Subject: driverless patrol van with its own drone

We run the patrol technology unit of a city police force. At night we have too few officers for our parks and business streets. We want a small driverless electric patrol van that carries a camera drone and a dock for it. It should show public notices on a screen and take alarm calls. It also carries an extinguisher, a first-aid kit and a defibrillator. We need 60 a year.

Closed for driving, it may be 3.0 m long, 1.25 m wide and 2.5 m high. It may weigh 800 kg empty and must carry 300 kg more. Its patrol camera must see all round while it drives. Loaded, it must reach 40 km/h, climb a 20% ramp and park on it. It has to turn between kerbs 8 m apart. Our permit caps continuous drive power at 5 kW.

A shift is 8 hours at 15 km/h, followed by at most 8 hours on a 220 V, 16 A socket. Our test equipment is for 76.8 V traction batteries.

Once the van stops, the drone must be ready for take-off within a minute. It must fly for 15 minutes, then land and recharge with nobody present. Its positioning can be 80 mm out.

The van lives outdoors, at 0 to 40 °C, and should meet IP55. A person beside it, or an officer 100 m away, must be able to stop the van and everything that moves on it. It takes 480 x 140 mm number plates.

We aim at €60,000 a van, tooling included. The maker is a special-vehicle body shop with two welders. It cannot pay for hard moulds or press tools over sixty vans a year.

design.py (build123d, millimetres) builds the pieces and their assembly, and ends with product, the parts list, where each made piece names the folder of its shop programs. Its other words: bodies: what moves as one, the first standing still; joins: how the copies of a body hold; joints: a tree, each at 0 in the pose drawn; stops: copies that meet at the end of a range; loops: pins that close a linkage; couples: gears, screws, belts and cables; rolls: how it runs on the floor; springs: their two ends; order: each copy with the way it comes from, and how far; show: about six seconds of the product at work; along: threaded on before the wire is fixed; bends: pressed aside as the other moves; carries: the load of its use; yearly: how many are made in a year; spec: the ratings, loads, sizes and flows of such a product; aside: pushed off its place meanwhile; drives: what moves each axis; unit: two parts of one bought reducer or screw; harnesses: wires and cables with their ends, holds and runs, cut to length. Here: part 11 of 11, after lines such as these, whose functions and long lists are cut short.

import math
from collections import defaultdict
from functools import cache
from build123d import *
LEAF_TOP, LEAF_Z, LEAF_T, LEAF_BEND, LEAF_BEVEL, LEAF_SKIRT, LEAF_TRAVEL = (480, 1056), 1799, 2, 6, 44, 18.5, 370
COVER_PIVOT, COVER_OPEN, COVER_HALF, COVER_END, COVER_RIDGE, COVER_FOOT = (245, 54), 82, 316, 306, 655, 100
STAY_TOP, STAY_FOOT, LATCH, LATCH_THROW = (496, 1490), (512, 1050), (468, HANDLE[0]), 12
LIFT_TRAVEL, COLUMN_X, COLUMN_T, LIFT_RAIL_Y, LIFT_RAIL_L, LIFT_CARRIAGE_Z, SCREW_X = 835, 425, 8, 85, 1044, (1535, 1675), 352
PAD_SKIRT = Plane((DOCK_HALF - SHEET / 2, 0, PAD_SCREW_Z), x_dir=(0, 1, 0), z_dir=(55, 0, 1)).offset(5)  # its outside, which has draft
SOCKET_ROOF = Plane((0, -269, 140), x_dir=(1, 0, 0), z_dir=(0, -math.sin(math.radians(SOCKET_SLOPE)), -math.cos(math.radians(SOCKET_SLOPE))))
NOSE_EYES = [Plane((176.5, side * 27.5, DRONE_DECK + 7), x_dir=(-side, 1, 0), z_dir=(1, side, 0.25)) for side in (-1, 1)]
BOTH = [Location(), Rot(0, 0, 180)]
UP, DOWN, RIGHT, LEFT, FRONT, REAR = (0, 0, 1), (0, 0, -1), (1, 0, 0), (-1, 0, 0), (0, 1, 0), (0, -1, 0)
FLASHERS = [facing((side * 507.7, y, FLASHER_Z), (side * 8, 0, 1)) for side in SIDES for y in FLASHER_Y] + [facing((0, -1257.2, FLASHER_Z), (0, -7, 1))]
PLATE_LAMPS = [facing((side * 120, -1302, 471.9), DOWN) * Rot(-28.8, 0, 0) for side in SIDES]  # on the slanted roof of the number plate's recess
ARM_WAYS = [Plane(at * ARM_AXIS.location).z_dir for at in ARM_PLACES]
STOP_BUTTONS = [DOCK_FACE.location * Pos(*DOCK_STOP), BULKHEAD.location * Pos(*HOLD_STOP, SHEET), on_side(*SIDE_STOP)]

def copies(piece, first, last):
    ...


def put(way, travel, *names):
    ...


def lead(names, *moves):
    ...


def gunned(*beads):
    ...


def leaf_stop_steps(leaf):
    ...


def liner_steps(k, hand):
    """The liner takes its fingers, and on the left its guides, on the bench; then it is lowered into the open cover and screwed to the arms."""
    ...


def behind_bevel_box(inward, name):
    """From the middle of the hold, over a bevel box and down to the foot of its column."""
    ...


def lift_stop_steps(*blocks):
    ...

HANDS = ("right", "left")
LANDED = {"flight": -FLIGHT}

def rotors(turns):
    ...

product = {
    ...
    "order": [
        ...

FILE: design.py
        # The cage
        {"group": "cage", "steps": [
            {"put": ["Sill-1"]}, put(UP, 50, *copies("Joist", 1, 5)), put(LEFT, 55, "Sill-2"), put(UP, 50, *copies("Joist sleeve", 1, 8)), put(UP, 15, "Floor-1"),
            put(UP, 60, *copies("Post", 1, 4), "Nose beam-1", *copies("Tail stay", 3, 4), *copies("Wheel house beam", 1, 2)),
            put(UP, 60, *copies("Upright", 1, 2), "Bulkhead-1", *copies("Lift foot", 1, 2), "Rescue rack-1"), put(LEFT, 45, *copies("Screen stringer", 1, 2)), lead(copies("Crush sleeve", 5, 8), (0, 0, 45), (-100, 0, 0)),
            put(REAR, 50, "Crush sleeve-1"), put(FRONT, 50, "Crush sleeve-2"), put(UP, 50, *copies("Roof bow", 1, 3)),
            put(UP, 50, "Right cant rail-1", "Left cant rail-1", "Brow beam-1", *copies("Lift bearer", 1, 2)), put(UP, 160, *copies("Roof prop", 1, 2), *copies("Curb end", 1, 2)),
            put(UP, 200, *copies("Curb side", 1, 2)), put(UP, 95, *copies("Leaf motor plate", 1, 2), *copies("Switch plate", 1, 2)), put(FRONT, 125, "Header former-1", "Band former-1"),
            put(FRONT, 100, "Camera bar-1"), put(DOWN, 80, *copies("Lidar lug", 1, 2)), put(DOWN, 200, *copies("Stand bearer", 1, 2)),
            put(REAR, 85, "Tail former-1"), put(REAR, 20), put(DOWN, 60, "Nose stay-1", *copies("Tail stay", 1, 2), *copies("Skirt hanger", 1, 4), *copies("Wheel house", 1, 4)),
            put(DOWN, 50, "Nose stay-2", "Rear bumper pad-1"), put(FRONT, 150, "Bumper former-1", "Bumper bow-1"), put(DOWN, 20, *copies("Clinch stud M5", 1, 2)),
            put(UP, 20, *copies("Earth stud nut", 1, 2)), put(UP, 20, *copies("Lock nut M5", 1, 2)),
        ]}, put(UP, 500, "@cage"), lead([*copies("Heavy washer", 1, 2), *copies("Heavy washer", 5, 6)], (0, 0, 190), (0, -900, 0)),
        lead(["Heavy washer-3", "Heavy washer-7"], (0, 0, 190), (1000, 0, 0)), lead(["Heavy washer-4", "Heavy washer-8"], (0, 0, 190), (0, 1000, 0)),
        lead([*copies("Body bolt", 1, 2), *copies("Body bolt", 5, 6)], (0, 0, 190), (0, -900, 0)),
        lead(["Body bolt-3", "Body bolt-7"], (0, 0, 190), (1000, 0, 0)), lead(["Body bolt-4", "Body bolt-8"], (0, 0, 190), (0, 1000, 0)),
        lead(["Lock nut M10-26", "Lock nut M10-30"], (0, 0, -30), (0, -400, 0)), put(DOWN, 35, "Lock nut M10-27"), put(DOWN, 35, "Lock nut M10-28"), put(DOWN, 35, "Lock nut M10-29"),
        put(DOWN, 35, "Lock nut M10-31"), put(DOWN, 35, "Lock nut M10-32"), put(DOWN, 35, "Lock nut M10-33"), put(REAR, 20, *copies("Rivet nut", 3, 4), *copies("Rivet nut", 9, 10)),
        put(FRONT, 20, *copies("Rivet nut", 5, 8)), put(RIGHT, 20, *copies("Rivet nut", 11, 18)), lead([*copies("Rivet nut", 21, 30), *copies("Rivet nut", 77, 80), *copies("Rivet nut", 83, 88)], (0, -30, 0), (1100, 0, 0)),
        lead([*copies("Rivet nut", 19, 20), *copies("Rivet nut", 31, 50), *copies("Rivet nut", 89, 92), *copies("Grommet", 1, 3)], (0, 0, 60), (1100, 0, 0)),
        put(REAR, 20, *copies("Grommet", 4, 5), "Small grommet-3", *copies("Tie mount", 1, 11)), put(FRONT, 15, *copies("Tie mount", 12, 16), *copies("Tie mount", 75, 78), *copies("Fan nut", 1, 4)),
        put(UP, 15, *copies("Tie mount", 46, 50), *copies("Tie mount", 56, 57)), put(RIGHT, 15, *copies("Tie mount", 58, 59)), put(LEFT, 60, "Tie mount-73"),
        lead([*copies("Tie mount", 19, 38), "Tie mount-72"], (0, 0, 170), (1100, 0, 0)), lead([*copies("Tie mount", 17, 18)], (0, 0, 20), (0, 500, 0)),
        lead([*copies("Tie mount", 51, 55)], (0, 0, -60), (0, 100, 0), (1100, 0, 0)), lead([*copies("Tie mount", 39, 45)], (0, 0, -20), (-300, 0, 0)),
        # The lift
        {"group": "lift drive", "steps": [
            {"put": ["Lift motor-1", "Lift motor shaft-1"]}, put(RIGHT, 55, "Coupling-1"), put(LEFT, 55, "Coupling-3"), put(RIGHT, 40, "Line shaft-1"), put(LEFT, 40, "Line shaft-2"),
            put(RIGHT, 55, "Coupling-2"), put(LEFT, 55, "Coupling-4"), put(RIGHT, 70, "Bevel box-1", "Bevel shaft-3", "Bevel shaft-1"),
            put(LEFT, 75, "Bevel box-2", "Bevel shaft-4", "Bevel shaft-2"), put(FRONT, 30, *copies("Drive pin", 1, 4)), put(REAR, 30, *copies("Drive pin", 5, 8)),
        ]}, put(UP, 1200, "@lift drive"), put(UP, 25, *copies("Button screw M5x16", 7, 18)),
        {"group": "right lift column", "steps": [
            {"put": ["Lift column-1"]}, put(LEFT, 25, *copies("Lift rail", 1, 2)), put(LEFT, 20, *copies("Cap screw M4x16", 33, 68)),
            put(UP, 260, "Lift carriage-1", "Lift carriage-3"), put(UP, 120, "Lift carriage-2", "Lift carriage-4"), *lift_stop_steps(2, 4),
            put(LEFT, 105, "Lift yoke-1"), put(LEFT, 15, *copies("Button screw M4x8, thread lock", 25, 40)), put(LEFT, 150, "Screw head block-1"), put(RIGHT, 30, *copies("Cap screw M8x20, thread lock", 16, 17)),
            put(UP, 10, "Bearing outer-1", "Bearing inner-1"), put(DOWN, 1100, "Lead screw-1", "Lead nut-1"), put(UP, 15, "Lock nut M10-34"), put(UP, 25, "Button screw M5x16-19"),
            put(UP, 25, "Button screw M5x16-20"), put(UP, 25, "Button screw M5x16-21"), put(UP, 25, "Button screw M5x16-22"), put(DOWN, 55, "Coupling-5"), put(FRONT, 30, "Drive pin-9"),
            put(UP, 20, *copies("Tray washer", 17, 18)), put(UP, 25, *copies("Bolt M6x16, thread lock", 13, 14)),
        ]}, put(UP, 1200, "@right lift column"), behind_bevel_box(LEFT, "Cap screw M8x20, thread lock-1"), behind_bevel_box(LEFT, "Cap screw M8x20, thread lock-3"), put(LEFT, 200, "Cap screw M8x20, thread lock-2", "Cap screw M8x20, thread lock-4"),
        put(FRONT, 30, "Drive pin-10"),
        {"group": "left lift column", "steps": [
            {"put": ["Lift column-2"]}, put(RIGHT, 25, *copies("Lift rail", 3, 4)), put(RIGHT, 20, *copies("Cap screw M4x16", 69, 104)),
            put(UP, 260, "Lift carriage-5", "Lift carriage-7"), put(UP, 120, "Lift carriage-6", "Lift carriage-8"), *lift_stop_steps(6, 8),
            {"group": "left yoke", "steps": [{"put": ["Lift yoke-2"]}, put(LEFT, 30, "Cap screw M8x20, thread lock-9"), put(RIGHT, 30, "Lock nut M8-5")]},
            put(RIGHT, 105, "@left yoke"), put(RIGHT, 15, *copies("Button screw M4x8, thread lock", 41, 56)), put(RIGHT, 150, "Screw head block-2"), put(LEFT, 30, *copies("Cap screw M8x20, thread lock", 18, 19)),
            put(UP, 10, "Bearing outer-2", "Bearing inner-2"), put(DOWN, 1100, "Left-hand lead screw-1", "Left-hand lead nut-1"), put(UP, 15, "Lock nut M10-35"), put(UP, 25, "Button screw M5x16-23"),
            put(UP, 25, "Button screw M5x16-24"), put(UP, 25, "Button screw M5x16-25"), put(UP, 25, "Button screw M5x16-26"), put(DOWN, 55, "Coupling-6"), put(REAR, 30, "Drive pin-11"),
            put(UP, 20, *copies("Tray washer", 19, 20)), put(UP, 25, *copies("Bolt M6x16, thread lock", 15, 16)),
        ]}, put(UP, 1200, "@left lift column"), behind_bevel_box(RIGHT, "Cap screw M8x20, thread lock-5"), behind_bevel_box(RIGHT, "Cap screw M8x20, thread lock-7"), put(RIGHT, 200, "Cap screw M8x20, thread lock-6", "Cap screw M8x20, thread lock-8"),
        put(REAR, 30, "Drive pin-12"), *lift_stop_steps(1, 3, 5, 7), put(LEFT, 35, *copies("Proximity switch", 1, 2)),
        put(DOWN, 300, *copies("Proximity switch", 3, 4)), put(DOWN, 300, *copies("Proximity switch", 5, 6)), put(UP, 60, "Lift platform-1"), put(UP, 25, *copies("Button screw M6x20, thread lock", 1, 8)),
        lead([*copies("Lock nut M6", 38, 41)], (0, 0, -260), (-100, 0, 0), (0, -1100, 0)),
        lead([*copies("Lock nut M6", 42, 45)], (0, 0, -260), (100, 0, 0), (0, -1100, 0)), put(REAR, 65, "Leaf motor-1", "Leaf motor shaft-1"),
        put(FRONT, 65, "Leaf motor-2", "Leaf motor shaft-2"), put(FRONT, 15, *copies("Button screw M4x8, thread lock", 1, 4)), put(REAR, 15, *copies("Button screw M4x8, thread lock", 5, 8)),
        put(FRONT, 25, "Leaf pinion-1"), put(REAR, 25, "Leaf pinion-2"), put(LEFT, 30, "Drive pin-13"), put(RIGHT, 30, "Drive pin-14"), put(FRONT, 20, "Curb strip-1"),
        put(REAR, 20, "Curb strip-2"),
        # Electrics
        put(REAR, 90, "Master switch-1"), put(REAR, 90, *copies("Button screw M5x12, nylon patch", 89, 90)), put(UP, 160, "Converter-1", "Mains inverter-1", "Charger-1", "Auxiliary battery-1"), put(UP, 50, "Latch body-1", "Latch bolt-1"),
        lead(["Lift contactor-1", "Door switch-1"], (0, 0, 200), (0, 100, 0), (1100, 0, 0)), lead(copies("Button screw M5x12, nylon patch", 123, 126), (0, 0, 200), (0, 100, 0), (1100, 0, 0)),
        put(REAR, 90, "Driving computer-1", "Router-1", "Screen player-1", "Vehicle controller-1", "Fuse box-1", "Safety relay-1", "Stop receiver-1", "Fluid reservoir-1", "Hold fan-1", *copies("Standoff", 1, 4)),
        put(REAR, 60, *copies("Fan screw", 1, 4)),
        {"group": "hold stop", "steps": [{"put": ["Stop panel-1"]}, put(REAR, 80, "Stop base-2", "Stop button-2"), put(FRONT, 50, "Panel nut M22-2")]}, put(REAR, 80, "@hold stop"), lead(["Motion board-1"], (0, -120, 0), (1100, 0, 0)),
        lead([*copies("Button screw M5x12, nylon patch", 69, 78), *copies("Button screw M5x12, nylon patch", 87, 88), *copies("Button screw M5x12, nylon patch", 117, 122), *copies("Cap screw M3x8", 9, 12)], (0, -120, 0), (1100, 0, 0)),
        lead([*copies("Button screw M5x12, nylon patch", 79, 86), *copies("Button screw M5x12, nylon patch", 105, 106)], (0, 0, 200), (1100, 0, 0)), put(UP, 200, "Extinguisher-1", "First aid case-1", "Defibrillator-1"),
        # Skin and fittings
        put(RIGHT, 100, "Door seal-1"),
        {"group": "door", "steps": [
            {"put": ["Door stile-1"]}, put(LEFT, 45, *copies("Door rail", 1, 2)), put(FRONT, 40, "Door stile-2"), put(FRONT, 40, "Crush sleeve-3"), put(REAR, 40, "Crush sleeve-4"),
            put(LEFT, 90, "Striker-1"), put(RIGHT, 65, *copies("Door rib", 1, 2)), put(UP, 45, *copies("Hinge leaf", 1, 4), *copies("Hinge strap", 1, 4)),
            gunned("Door bead-1"), put(RIGHT, 40, "Door skin-1"), put((1, 0, 0.0095), 90, "Door handle-1", "Handle paddle-1"), put((0.0095, 0, -1), 20, "Lock nut M6-46"),
            put((0.0095, 0, -1), 120, "Release rod-1"), put(RIGHT, 15, "Rub strip-1"),
        ]}, {"put": ["@door"], "from": RIGHT, "travel": 100, "aside": {"Latch bolt-1": (0, 0, -LATCH_THROW)}}, put(RIGHT, 15, *copies("Button screw M5x12, nylon patch", 17, 24)),
        put(LEFT, 40, *copies("Gas spring tube", 1, 2), *copies("Gas spring rod", 1, 2)), lead(["Lock nut M8-1", "Lock nut M8-3"], (-120, 0, 0), (0, 100, 0), (0, 0, 1000)),
        lead(["Lock nut M8-2", "Lock nut M8-4"], (-30, 0, 0), (0, -200, 0), (-60, 0, 0), (0, 0, 1000)), put(REAR, 80, "Stay bolt-1"), put(FRONT, 80, "Stay bolt-2"),
        lead(["Stay bolt-3"], (0, 150, 0), (-150, 0, 0), (0, 0, 1000)), lead(["Stay bolt-4"], (0, -200, 0), (-100, 0, 0), (0, 0, 1000)),
        gunned("Post bead-2", *copies("Post bead", 4, 6), *copies("Sill bead", 1, 2), *copies("Short bead", 5, 8)),
        put(RIGHT, 300, "Right sill panel-1", "Right quarter panel-1"), put(LEFT, 300, "Left sill panel-1", "Left quarter panel-1", "Screen panel-1"), gunned("Eaves seal-1"),
        put(Plane(STOP_BUTTONS[2]).z_dir, 80, "Stop base-3", "Stop button-3"), lead(["Panel nut M22-8"], Plane(STOP_BUTTONS[2]).z_dir * -200, (0, 700, 0)),
        put(LEFT, 100, "Screen-1", "Call box-1"), *[lead(copies("Tray washer", k, k + 3), (35, 0, 0), (0, -1600, 0)) for k in (9, 13)],
        lead(copies("Tray washer", 5, 6), (0, 0, -45), (40, 0, 0), (0, -1600, 0)), lead(copies("Tray washer", 7, 8), (0, 0, 45), (36, 0, 0), (0, -1600, 0)), lead([*copies("Screen screw", 1, 2)], (0, 0, -58), (40, 0, 0), (0, -1600, 0)),
        lead([*copies("Screen screw", 3, 4)], (0, 0, 58), (30, 0, 0), (0, -1600, 0)), put(RIGHT, 45, "Port flange-1", "Port lid-1"), put(RIGHT, 15, *copies("Button screw M4x12, thread lock", 17, 20)),
        lead([*copies("Lock nut M4", 2, 5)], (-36, 0, 0), (0, 0, -300), (230, 0, 0)),
        {"group": "right skirt", "steps": [
            {"put": ["Skirt-1"]}, gunned(*copies("Short bead", 1, 2)), put(LEFT, 45, *copies("Skirt bracket", 1, 2)),
        ]}, put(RIGHT, 100, "@right skirt"),
        {"group": "left skirt", "steps": [
            {"put": ["Skirt-2"]}, gunned(*copies("Short bead", 3, 4)), put(RIGHT, 45, *copies("Skirt bracket", 3, 4)),
        ]}, put(LEFT, 100, "@left skirt"), put(REAR, 20, *copies("Button screw M5x12, nylon patch", 97, 98), *copies("Button screw M5x12, nylon patch", 103, 104)), put(FRONT, 20, *copies("Button screw M5x12, nylon patch", 99, 102)),
        gunned(*copies("Short bead", 13, 14)), put(FRONT, 300, "Header panel-1", "Sensor band-1"), gunned(*copies("Short bead", 15, 17), "Bow bead-1", *copies("Short bead", 18, 20)), put(FRONT, 450, "Front bumper-1"), put(FRONT, 100, "Fascia-1", "Bumper lip-1", "Blind spot lidar-1"),
        lead(copies("Cap screw M5x20", 10, 11), (0, -200, 0), (0, 0, 200)),
        *[{"group": f"{hand} headlamp", "steps": [
            {"put": [f"{hand.title()} lamp bezel-1"]}, put(REAR, 50, f"Headlamp-{k + 1}"), put(REAR, 15, *copies("Shell screw", 4 * k + 31, 4 * k + 34)),
        ]} for k, hand in enumerate(HANDS)], put(FRONT, 200, "@right headlamp", "@left headlamp"), put(FRONT, 150, "Front sign-1", "Tow cap-1", "Number plate-2"),
        {"group": "rear bumper", "steps": [
            {"put": ["Rear bumper-1"]},
            {"group": "charge pocket", "steps": [
                {"put": ["Charge pocket-1"]}, put(REAR, 100, "Charge inlet-1"), put(FRONT, 40, "Inlet nut-1"),
                {"group": "flap hinge", "steps": [
                    {"put": ["Flap hinge-1"]}, put(DOWN, 15, "Flap washer-1"), put(UP, 15, "Flap washer-2"),
                ]}, put(REAR, 100, "@flap hinge"), put(UP, 170, "Flap bolt-1"), put(DOWN, 5, "Lock nut M4-1"),
            ]}, put(FRONT, 100, "@charge pocket"), put(REAR, 50, "Charge flap-1"), put((0, -0.9848, 0.1736), 30, "Reflector-1", "Number plate-1"),
            lead(copies("Plate lamp", 1, 2), Plane(PLATE_LAMPS[0]).z_dir * 17, (0, -60, 0)),
        ]}, gunned("Long bead-4"), put(REAR, 400, "@rear bumper"), gunned("Post bead-1", "Post bead-3"), put(REAR, 200, "Lamp band-1"),
        {"group": "roof", "steps": [
            {"put": ["Roof cap-1"]}, put(DOWN, 80, *copies("Roof doubler", 1, 2), "Seam strap-1"), put(UP, 20, "Small grommet-1"),
            {"group": "light bar", "steps": [
                {"put": ["Light bar-1", "Red beacon lens-1", "Blue beacon lens-1"]}, put(DOWN, 125, *copies("Light bar leg", 1, 2)), put(DOWN, 20, *copies("Bolt M6x16, thread lock", 9, 12)),
            ]}, put(UP, 100, "@light bar"), lead([*copies("Button screw M6x20, thread lock", 13, 16)], (0, 0, 25), (0, 1000, 0)), put(DOWN, 100, *copies("Lock nut M6", 34, 37)),
        ]}, gunned(*copies("Long bead", 6, 7), *copies("Short bead", 9, 12), *copies("Eaves bead", 1, 2)), put(UP, 200, "@roof"), put(UP, 75, "Brow-1"), gunned("Roof seam-1", "Curb fillet-1"),
        gunned("Long bead-5"), put(REAR, 150, "Rear eaves band-1"), put(REAR, 35, "Brake lamp-1"),
        put(REAR, 45, *copies("Tail lamp", 1, 2), *copies("Reversing lens", 1, 2), *copies("Indicator lens", 1, 2)), put(FRONT, 15, *copies("Lock nut M4", 6, 9)),
        put(REAR, 35, *copies("Surround camera", 1, 2)),
        put(FRONT, 35, *copies("Surround camera", 3, 6)), put((0.9997, 0.0251, 0), 35, *copies("Surround camera", 7, 8)), put((-0.9997, 0.0251, 0), 35, *copies("Surround camera", 9, 10)),
        put(RIGHT, 20, "Drip rail-1"), put(LEFT, 20, "Drip rail-2"), put((0.9923, 0, 0.124), 25, *copies("Flasher", 1, 2)), put((-0.9923, 0, 0.124), 25, *copies("Flasher", 3, 4)),
        put((0, -0.9899, 0.1414), 25, "Flasher-5"), *[put(Plane(at).z_dir, 15, *copies("Shell screw", 2 * k + 21, 2 * k + 22)) for k, at in enumerate(FLASHERS)], put(RIGHT, 15, "Rub strip end-1"), put(LEFT, 15, "Rub strip end-2", "Rub strip-2"), put(RIGHT, 45, "Side marker-1"),
        put(LEFT, 45, "Side marker-2"),
        {"group": "sensor mast", "steps": [
            {"put": ["Fairing doubler-1"]}, put(DOWN, 20, *copies("Stand leg", 1, 4)), put(DOWN, 20, "Stand base-1"), put(UP, 240, "Sensor fairing-1"), put(RIGHT, 30, "Fairing panel-1"), put(DOWN, 80, "Fairing seal-1"),
            put(UP, 20, *copies("Sensor seat", 1, 2)), put(UP, 85, "Lidar-1", "Camera mast-1"),
            put(DOWN, 300, *copies("Cap screw M4x16", 105, 107)), lead(copies("Cap screw M5x20", 7, 9), (0, 0, -120), (0, 90, 0), (0, 0, -250)), put(UP, 20, "Lidar shade-1"),
            put(UP, 160, "Camera base-1", "Camera fork-1", "Camera head-1", "Camera window-1"), lead(["Bolt M6x16, thread lock-5", "Bolt M6x16, thread lock-8"], (0, 0, -22), (300, 0, 0)),
            lead([*copies("Bolt M6x16, thread lock", 6, 7)], (0, 0, -22), (-300, 0, 0)),
        ]}, put(UP, 30, "Roof antenna-1", "Roof antenna-2"), lead(["@sensor mast"], (0, 0, 100), (0, 60, 0), (0, 0, 200)), lead(copies("Button screw M6x20, thread lock", 9, 12), (0, 0, -60), (0, -2100, 0)), put(UP, 20, "Curb seal-1"),
        # The roof leaves
        {"group": "right leaf", "steps": [
            {"put": ["Roof leaf-1"]}, put(DOWN, 100, *copies("Leaf rib", 1, 2), *copies("Leaf flag", 1, 2)), put(DOWN, 80, *copies("Leaf rail", 1, 2)),
            put(DOWN, 20, *copies("Cap screw M4x16", 1, 16)), put(LEFT, 120, *copies("Leaf carriage", 1, 2)), *leaf_stop_steps(0), put(DOWN, 80, "Leaf rack-1"), put(DOWN, 100, "Leaf seal-1"),
            {"group": "carriage bracket 1", "steps": [
                {"put": ["Carriage seat-1"]}, put(DOWN, 90, "Carriage leg-1"),
            ]}, put(DOWN, 80, "@carriage bracket 1"),
            {"group": "carriage bracket 2", "steps": [
                {"put": ["Carriage seat-2"]}, put(DOWN, 90, "Carriage leg-2"),
            ]}, put(DOWN, 80, "@carriage bracket 2"), put(DOWN, 20, *copies("Button screw M4x12, thread lock", 21, 28)), put(REAR, 25, *copies("Cap screw M5x20", 1, 3)),
        ]}, put(UP, 150, "@right leaf"),
        {"group": "left leaf", "steps": [
            {"put": ["Roof leaf-2"]}, put(DOWN, 100, *copies("Leaf rib", 3, 4), *copies("Leaf flag", 3, 4)), put(DOWN, 80, *copies("Leaf rail", 3, 4)),
            put(DOWN, 20, *copies("Cap screw M4x16", 17, 32)), put(RIGHT, 120, *copies("Leaf carriage", 3, 4)), *leaf_stop_steps(1), put(DOWN, 80, "Leaf rack-2"), put(DOWN, 100, "Leaf seal-2"),
            {"group": "carriage bracket 3", "steps": [
                {"put": ["Carriage seat-3"]}, put(DOWN, 90, "Carriage leg-3"),
            ]}, put(DOWN, 80, "@carriage bracket 3"),
            {"group": "carriage bracket 4", "steps": [
                {"put": ["Carriage seat-4"]}, put(DOWN, 90, "Carriage leg-4"),
            ]}, put(DOWN, 80, "@carriage bracket 4"), put(DOWN, 20, *copies("Button screw M4x12, thread lock", 29, 36)), put(FRONT, 25, *copies("Cap screw M5x20", 4, 6)),
        ]}, put(UP, 150, "@left leaf"), put(REAR, 15, *copies("Button screw M5x12, nylon patch", 53, 60)), put(FRONT, 15, *copies("Button screw M5x12, nylon patch", 61, 68)),
        # The dock
        {"group": "dock", "steps": [
            {"put": ["Dock tub-1"]}, put(DOWN, 90, *copies("Dock foot", 1, 2)), put(UP, 25, *copies("Bolt M8x16, thread lock", 5, 8)), put(DOWN, 10, *copies("Lock nut M8", 6, 9)),
            put(DOWN, 40, *copies("Isolator", 1, 4)), put(UP, 20, *copies("Lock nut M8", 10, 13)), put(LEFT, 15, "Dock grille-1"), put(RIGHT, 15, "Dock grille-2"),
            put(UP, 300, *copies("Rivet nut", 51, 58)), put(REAR, 20, *copies("Rivet nut", 59, 64)), put(FRONT, 20, *copies("Rivet nut", 65, 70)), put(DOWN, 20, "Clinch stud M5-3"),
            put(RIGHT, 15, *copies("Button screw M4x8, thread lock", 13, 18)), put(LEFT, 15, *copies("Button screw M4x8, thread lock", 19, 24)), put(UP, 300, "Earth stud nut-3"), put(UP, 300, "Lock nut M5-3"),
            put(UP, 300, "Dock cooler-1", "Dock supply-1", "Dock battery-1", "Dock computer-1", *copies("Standoff", 5, 8), *copies("Tie mount", 64, 67)),
            put(RIGHT, 20, *copies("Rivet nut", 81, 82)),
            put(DOWN, 120, "Dock socket-2"), put(UP, 30, "Panel nut M22-6"), put(RIGHT, 20, *copies("Rivet nut", 71, 72)), put(LEFT, 20, *copies("Rivet nut", 73, 74)),
            put(FRONT, 40, "Cooler shroud-1"), put(UP, 100, "Air duct-1"),
            put(RIGHT, 20, "Small grommet-2"), put(UP, 300, "Motion board-2"), put(UP, 20, *copies("Button screw M5x12, nylon patch", 107, 114), *copies("Cap screw M3x8", 13, 16)),
            put(UP, 300, *copies("Cover motor", 1, 2), *copies("Cover motor output", 1, 2)), put(UP, 300, *copies("Cover bearing block", 1, 4)),
            put(REAR, 30, "Cover bush-1", "Cover bush-4"), put(FRONT, 30, *copies("Cover bush", 2, 3)), put(DOWN, 15, *copies("Button screw M5x12, nylon patch", 37, 52)),
            {"group": "right cover", "steps": [
                {"put": ["Cover carrier-1"]}, put((-0.1392, 0, 0.9903), 100, *copies("Cover arm", 1, 2)), gunned(*copies("Cover bead", 1, 2)),
                {"group": "right shell", "steps": [{"put": ["Right cover-1"]}, put((-0.1392, 0, 0.9903), 340, "Cover lip-1")]}, put((0.1392, 0, -0.9903), 340, "@right shell"),
                put(RIGHT, 115, "Wind gauge-1", "Wind cups-1"), put((-0.1392, 0, 0.9903), 15, *copies("Tie mount", 68, 69)), put(RIGHT, 35, "Rain gauge-1"), put(LEFT, 25, "Ridge seal-1"),
                put(FRONT, 40, "Cover lens-1"), put(REAR, 40, "Cover lens-2"), put(LEFT, 15, *copies("Cap screw M3x8", 21, 26)),
            ]}, put(RIGHT, 150, "@right cover"),
            {"group": "left cover", "steps": [
                {"put": ["Cover carrier-2"]}, put((0.1392, 0, 0.9903), 100, *copies("Cover arm", 3, 4)), gunned(*copies("Cover bead", 3, 4)),
                {"group": "left shell", "steps": [{"put": ["Left cover-1"]}, put((0.1392, 0, 0.9903), 340, "Cover lip-2")]}, put((-0.1392, 0, -0.9903), 340, "@left shell"),
                put(REAR, 40, "Cover lens-3"), put(FRONT, 40, "Cover lens-4"),
            ]}, put(LEFT, 150, "@left cover"), put(REAR, 500, *copies("Cover shaft", 1, 2)), put((0.7087, 0, 0.7055), 32, "Cover pin-1"), put((0.7087, 0, 0.7055), 32, "Cover pin-2"),
            put((0.7087, 0, 0.7055), 32, "Cover pin-3"), put((-0.7087, 0, 0.7055), 32, "Cover pin-4"), put((-0.7087, 0, 0.7055), 32, "Cover pin-5"),
            put((-0.7087, 0, 0.7055), 32, "Cover pin-6"), put(RIGHT, 50, "Dock fuse block-1"), put(RIGHT, 50, *copies("Button screw M5x12, nylon patch", 115, 116)),
            {"group": "service panel", "steps": [
                {"put": ["Dock service panel-1"]}, put(REAR, 20, *copies("Rivet nut", 75, 76)), put(REAR, 20, *copies("Clinch stud M5", 4, 8)), put(FRONT, 20, "Earth stud nut-4"), put(FRONT, 20, "Lock nut M5-4"),
                {"group": "socket pocket", "steps": [
                    {"put": ["Socket pocket-1"]}, put(SOCKET_ROOF.z_dir, 25, "Mains socket-1", "Network socket-1", "Dock socket-1"), put(-SOCKET_ROOF.z_dir, 25, *copies("Panel nut M22", 3, 5)),
                ]}, put(FRONT, 55, "@socket pocket"), put(FRONT, 20, *copies("Lock nut M5", 9, 12)), put(FRONT, 60, "Breaker box-1", "Surge protector-1"), put(REAR, 20, *copies("Button screw M5x12, nylon patch", 131, 134), "Cabinet seal-1"),
                {"group": "cabinet door", "steps": [{"put": ["Window frame-1"]}, put(REAR, 10, "Dock window-1")]}, put(REAR, 20, "@cabinet door"), put(DOWN, 40, "Cover pin-7"), put(UP, 40, "Cover pin-8"),
                put(REAR, 140, "Dock keypad-1", "RTK bracket-1"), put(REAR, 15, *copies("Cap screw M3x8", 17, 20)), put(REAR, 80, "Stop base-1", "Stop button-1"), put(FRONT, 50, "Panel nut M22-1"),
                put(REAR, 20, *copies("Button screw M5x16", 1, 2), *copies("Button screw M5x16", 5, 6)), put(UP, 45, "RTK antenna-1"), put(DOWN, 20, *copies("Button screw M5x16", 3, 4)),
                put(SOCKET_ROOF.z_dir, 25, "Power plug-1", "Data plug-1", "Socket cap-1"),
            ]}, put(REAR, 100, "@service panel"), put(FRONT, 15, "Dock front panel-1"), put(REAR, 15, *copies("Button screw M5x12, nylon patch", 25, 30)),
            put(FRONT, 15, *copies("Button screw M5x12, nylon patch", 31, 36)),
            {"group": "landing pad", "steps": [
                {"put": ["Landing pad-1"]}, put(DOWN, 25, "Charging coil-1", "Pad drain-1"), put(REAR, 40, "Pad seal-1"), put(FRONT, 40, "Pad seal-2"), put(RIGHT, 30, "Side seal-1"), put(LEFT, 30, "Side seal-2"),
            ]}, put(UP, 450, "@landing pad"), put(PAD_SKIRT.z_dir, 20, *copies("Button screw M5x12, nylon patch", 127, 128)), put(Plane(BOTH[1] * PAD_SKIRT.location).z_dir, 20, *copies("Button screw M5x12, nylon patch", 129, 130)),
            *liner_steps(0, "right"), *liner_steps(1, "left"),
        ]}, put(UP, 200, "@dock"), lead([*copies("Bolt M8x16, thread lock", 1, 4)], (0, 0, -260), (0, -1100, 0)),
        {"group": "rear panel", "steps": [
            {"put": ["Rear panel-1"]}, gunned(*copies("Long bead", 1, 3)), put(FRONT, 150, *copies("Rear panel rib", 1, 3)),
        ]}, put(REAR, 200, "@rear panel"), put(REAR, 20, "Panel plug-1"),
        # The drone
        {"group": "drone", "steps": [
            {"put": ["Drone frame-1"]}, *[put(way, 40, f"Drone arm-{k + 1}") for k, way in enumerate(ARM_WAYS)],
            put(REAR, 20, *copies("Drone eye", 1, 2)), put(FRONT, 20, *copies("Drone eye", 3, 4)), put(DOWN, 30, "Flight controller-1"),
            put(UP, 15, "Speed controller-1"), put(UP, 10, *copies("Shell screw", 5, 8)), put(DOWN, 15, "Drone belly cover-1"), put(DOWN, 15, *copies("Shell screw", 3, 4)),
            put(DOWN, 15, "Charge receiver-1"), put(UP, 50, *copies("Rotor stator", 1, 4), *copies("Rotor bell", 1, 4)), put(DOWN, 35, *copies("Cap screw M3x8", 1, 8)),
            put(DOWN, 15, *copies("Gimbal damper", 1, 4)), put(DOWN, 110, "Gimbal mount-1", "Gimbal yaw arm-1", "Gimbal yoke-1", "Gimbal camera-1"),
            {"group": "drone top", "steps": [
                {"put": ["Drone top shell-1"]}, put(DOWN, 60, "Drone antenna-1"), *[put(eye.z_dir, 15, f"Drone eye-{k + 5}") for k, eye in enumerate(NOSE_EYES)],
            ]}, put(UP, 120, "@drone top"), put(UP, 15, *copies("Shell screw", 1, 2)), put(UP, 20, *copies("Anticlockwise propeller", 1, 2), *copies("Clockwise propeller", 1, 2)),
            put(UP, 10, *copies("Lock nut M5", 5, 8)), put(LEFT, 150, "Drone battery-1"),
        ]}, put(UP, 100, "@drone"),
    ],
    "show": [
        {"move": {**rotors(4), "flight": 150, "gimbal tilt": -60, "gimbal yaw": 40, "wind cups": 360}, "seconds": 1},
        {"move": {**rotors(8), **LANDED, "gimbal tilt": 0, "gimbal yaw": 0, "wind cups": 720}, "seconds": 1},
        {"move": {"right cover": -COVER_OPEN, "left cover": -COVER_OPEN}, "seconds": 1},
        {"move": {"lift": -LIFT_TRAVEL}, "seconds": 1},
        {"move": {"right leaf": -LEAF_TRAVEL, "left leaf": -LEAF_TRAVEL, "steering": 45}, "seconds": 1},
        {"move": {"roll": 600, "steering": 0, "camera pan": 180, "camera tilt": 30}, "seconds": 1.5},
    ],
    # The hours are those of a patrol at 15 km/h: the wipers on its arm slots and the filters behind the air slots are left out
    "spec": {"grams": 680000, "volts": 76.8, "watts": 5000, "ip": 55, "run_hours": 8, "use": "vehicle, outdoor"},
}
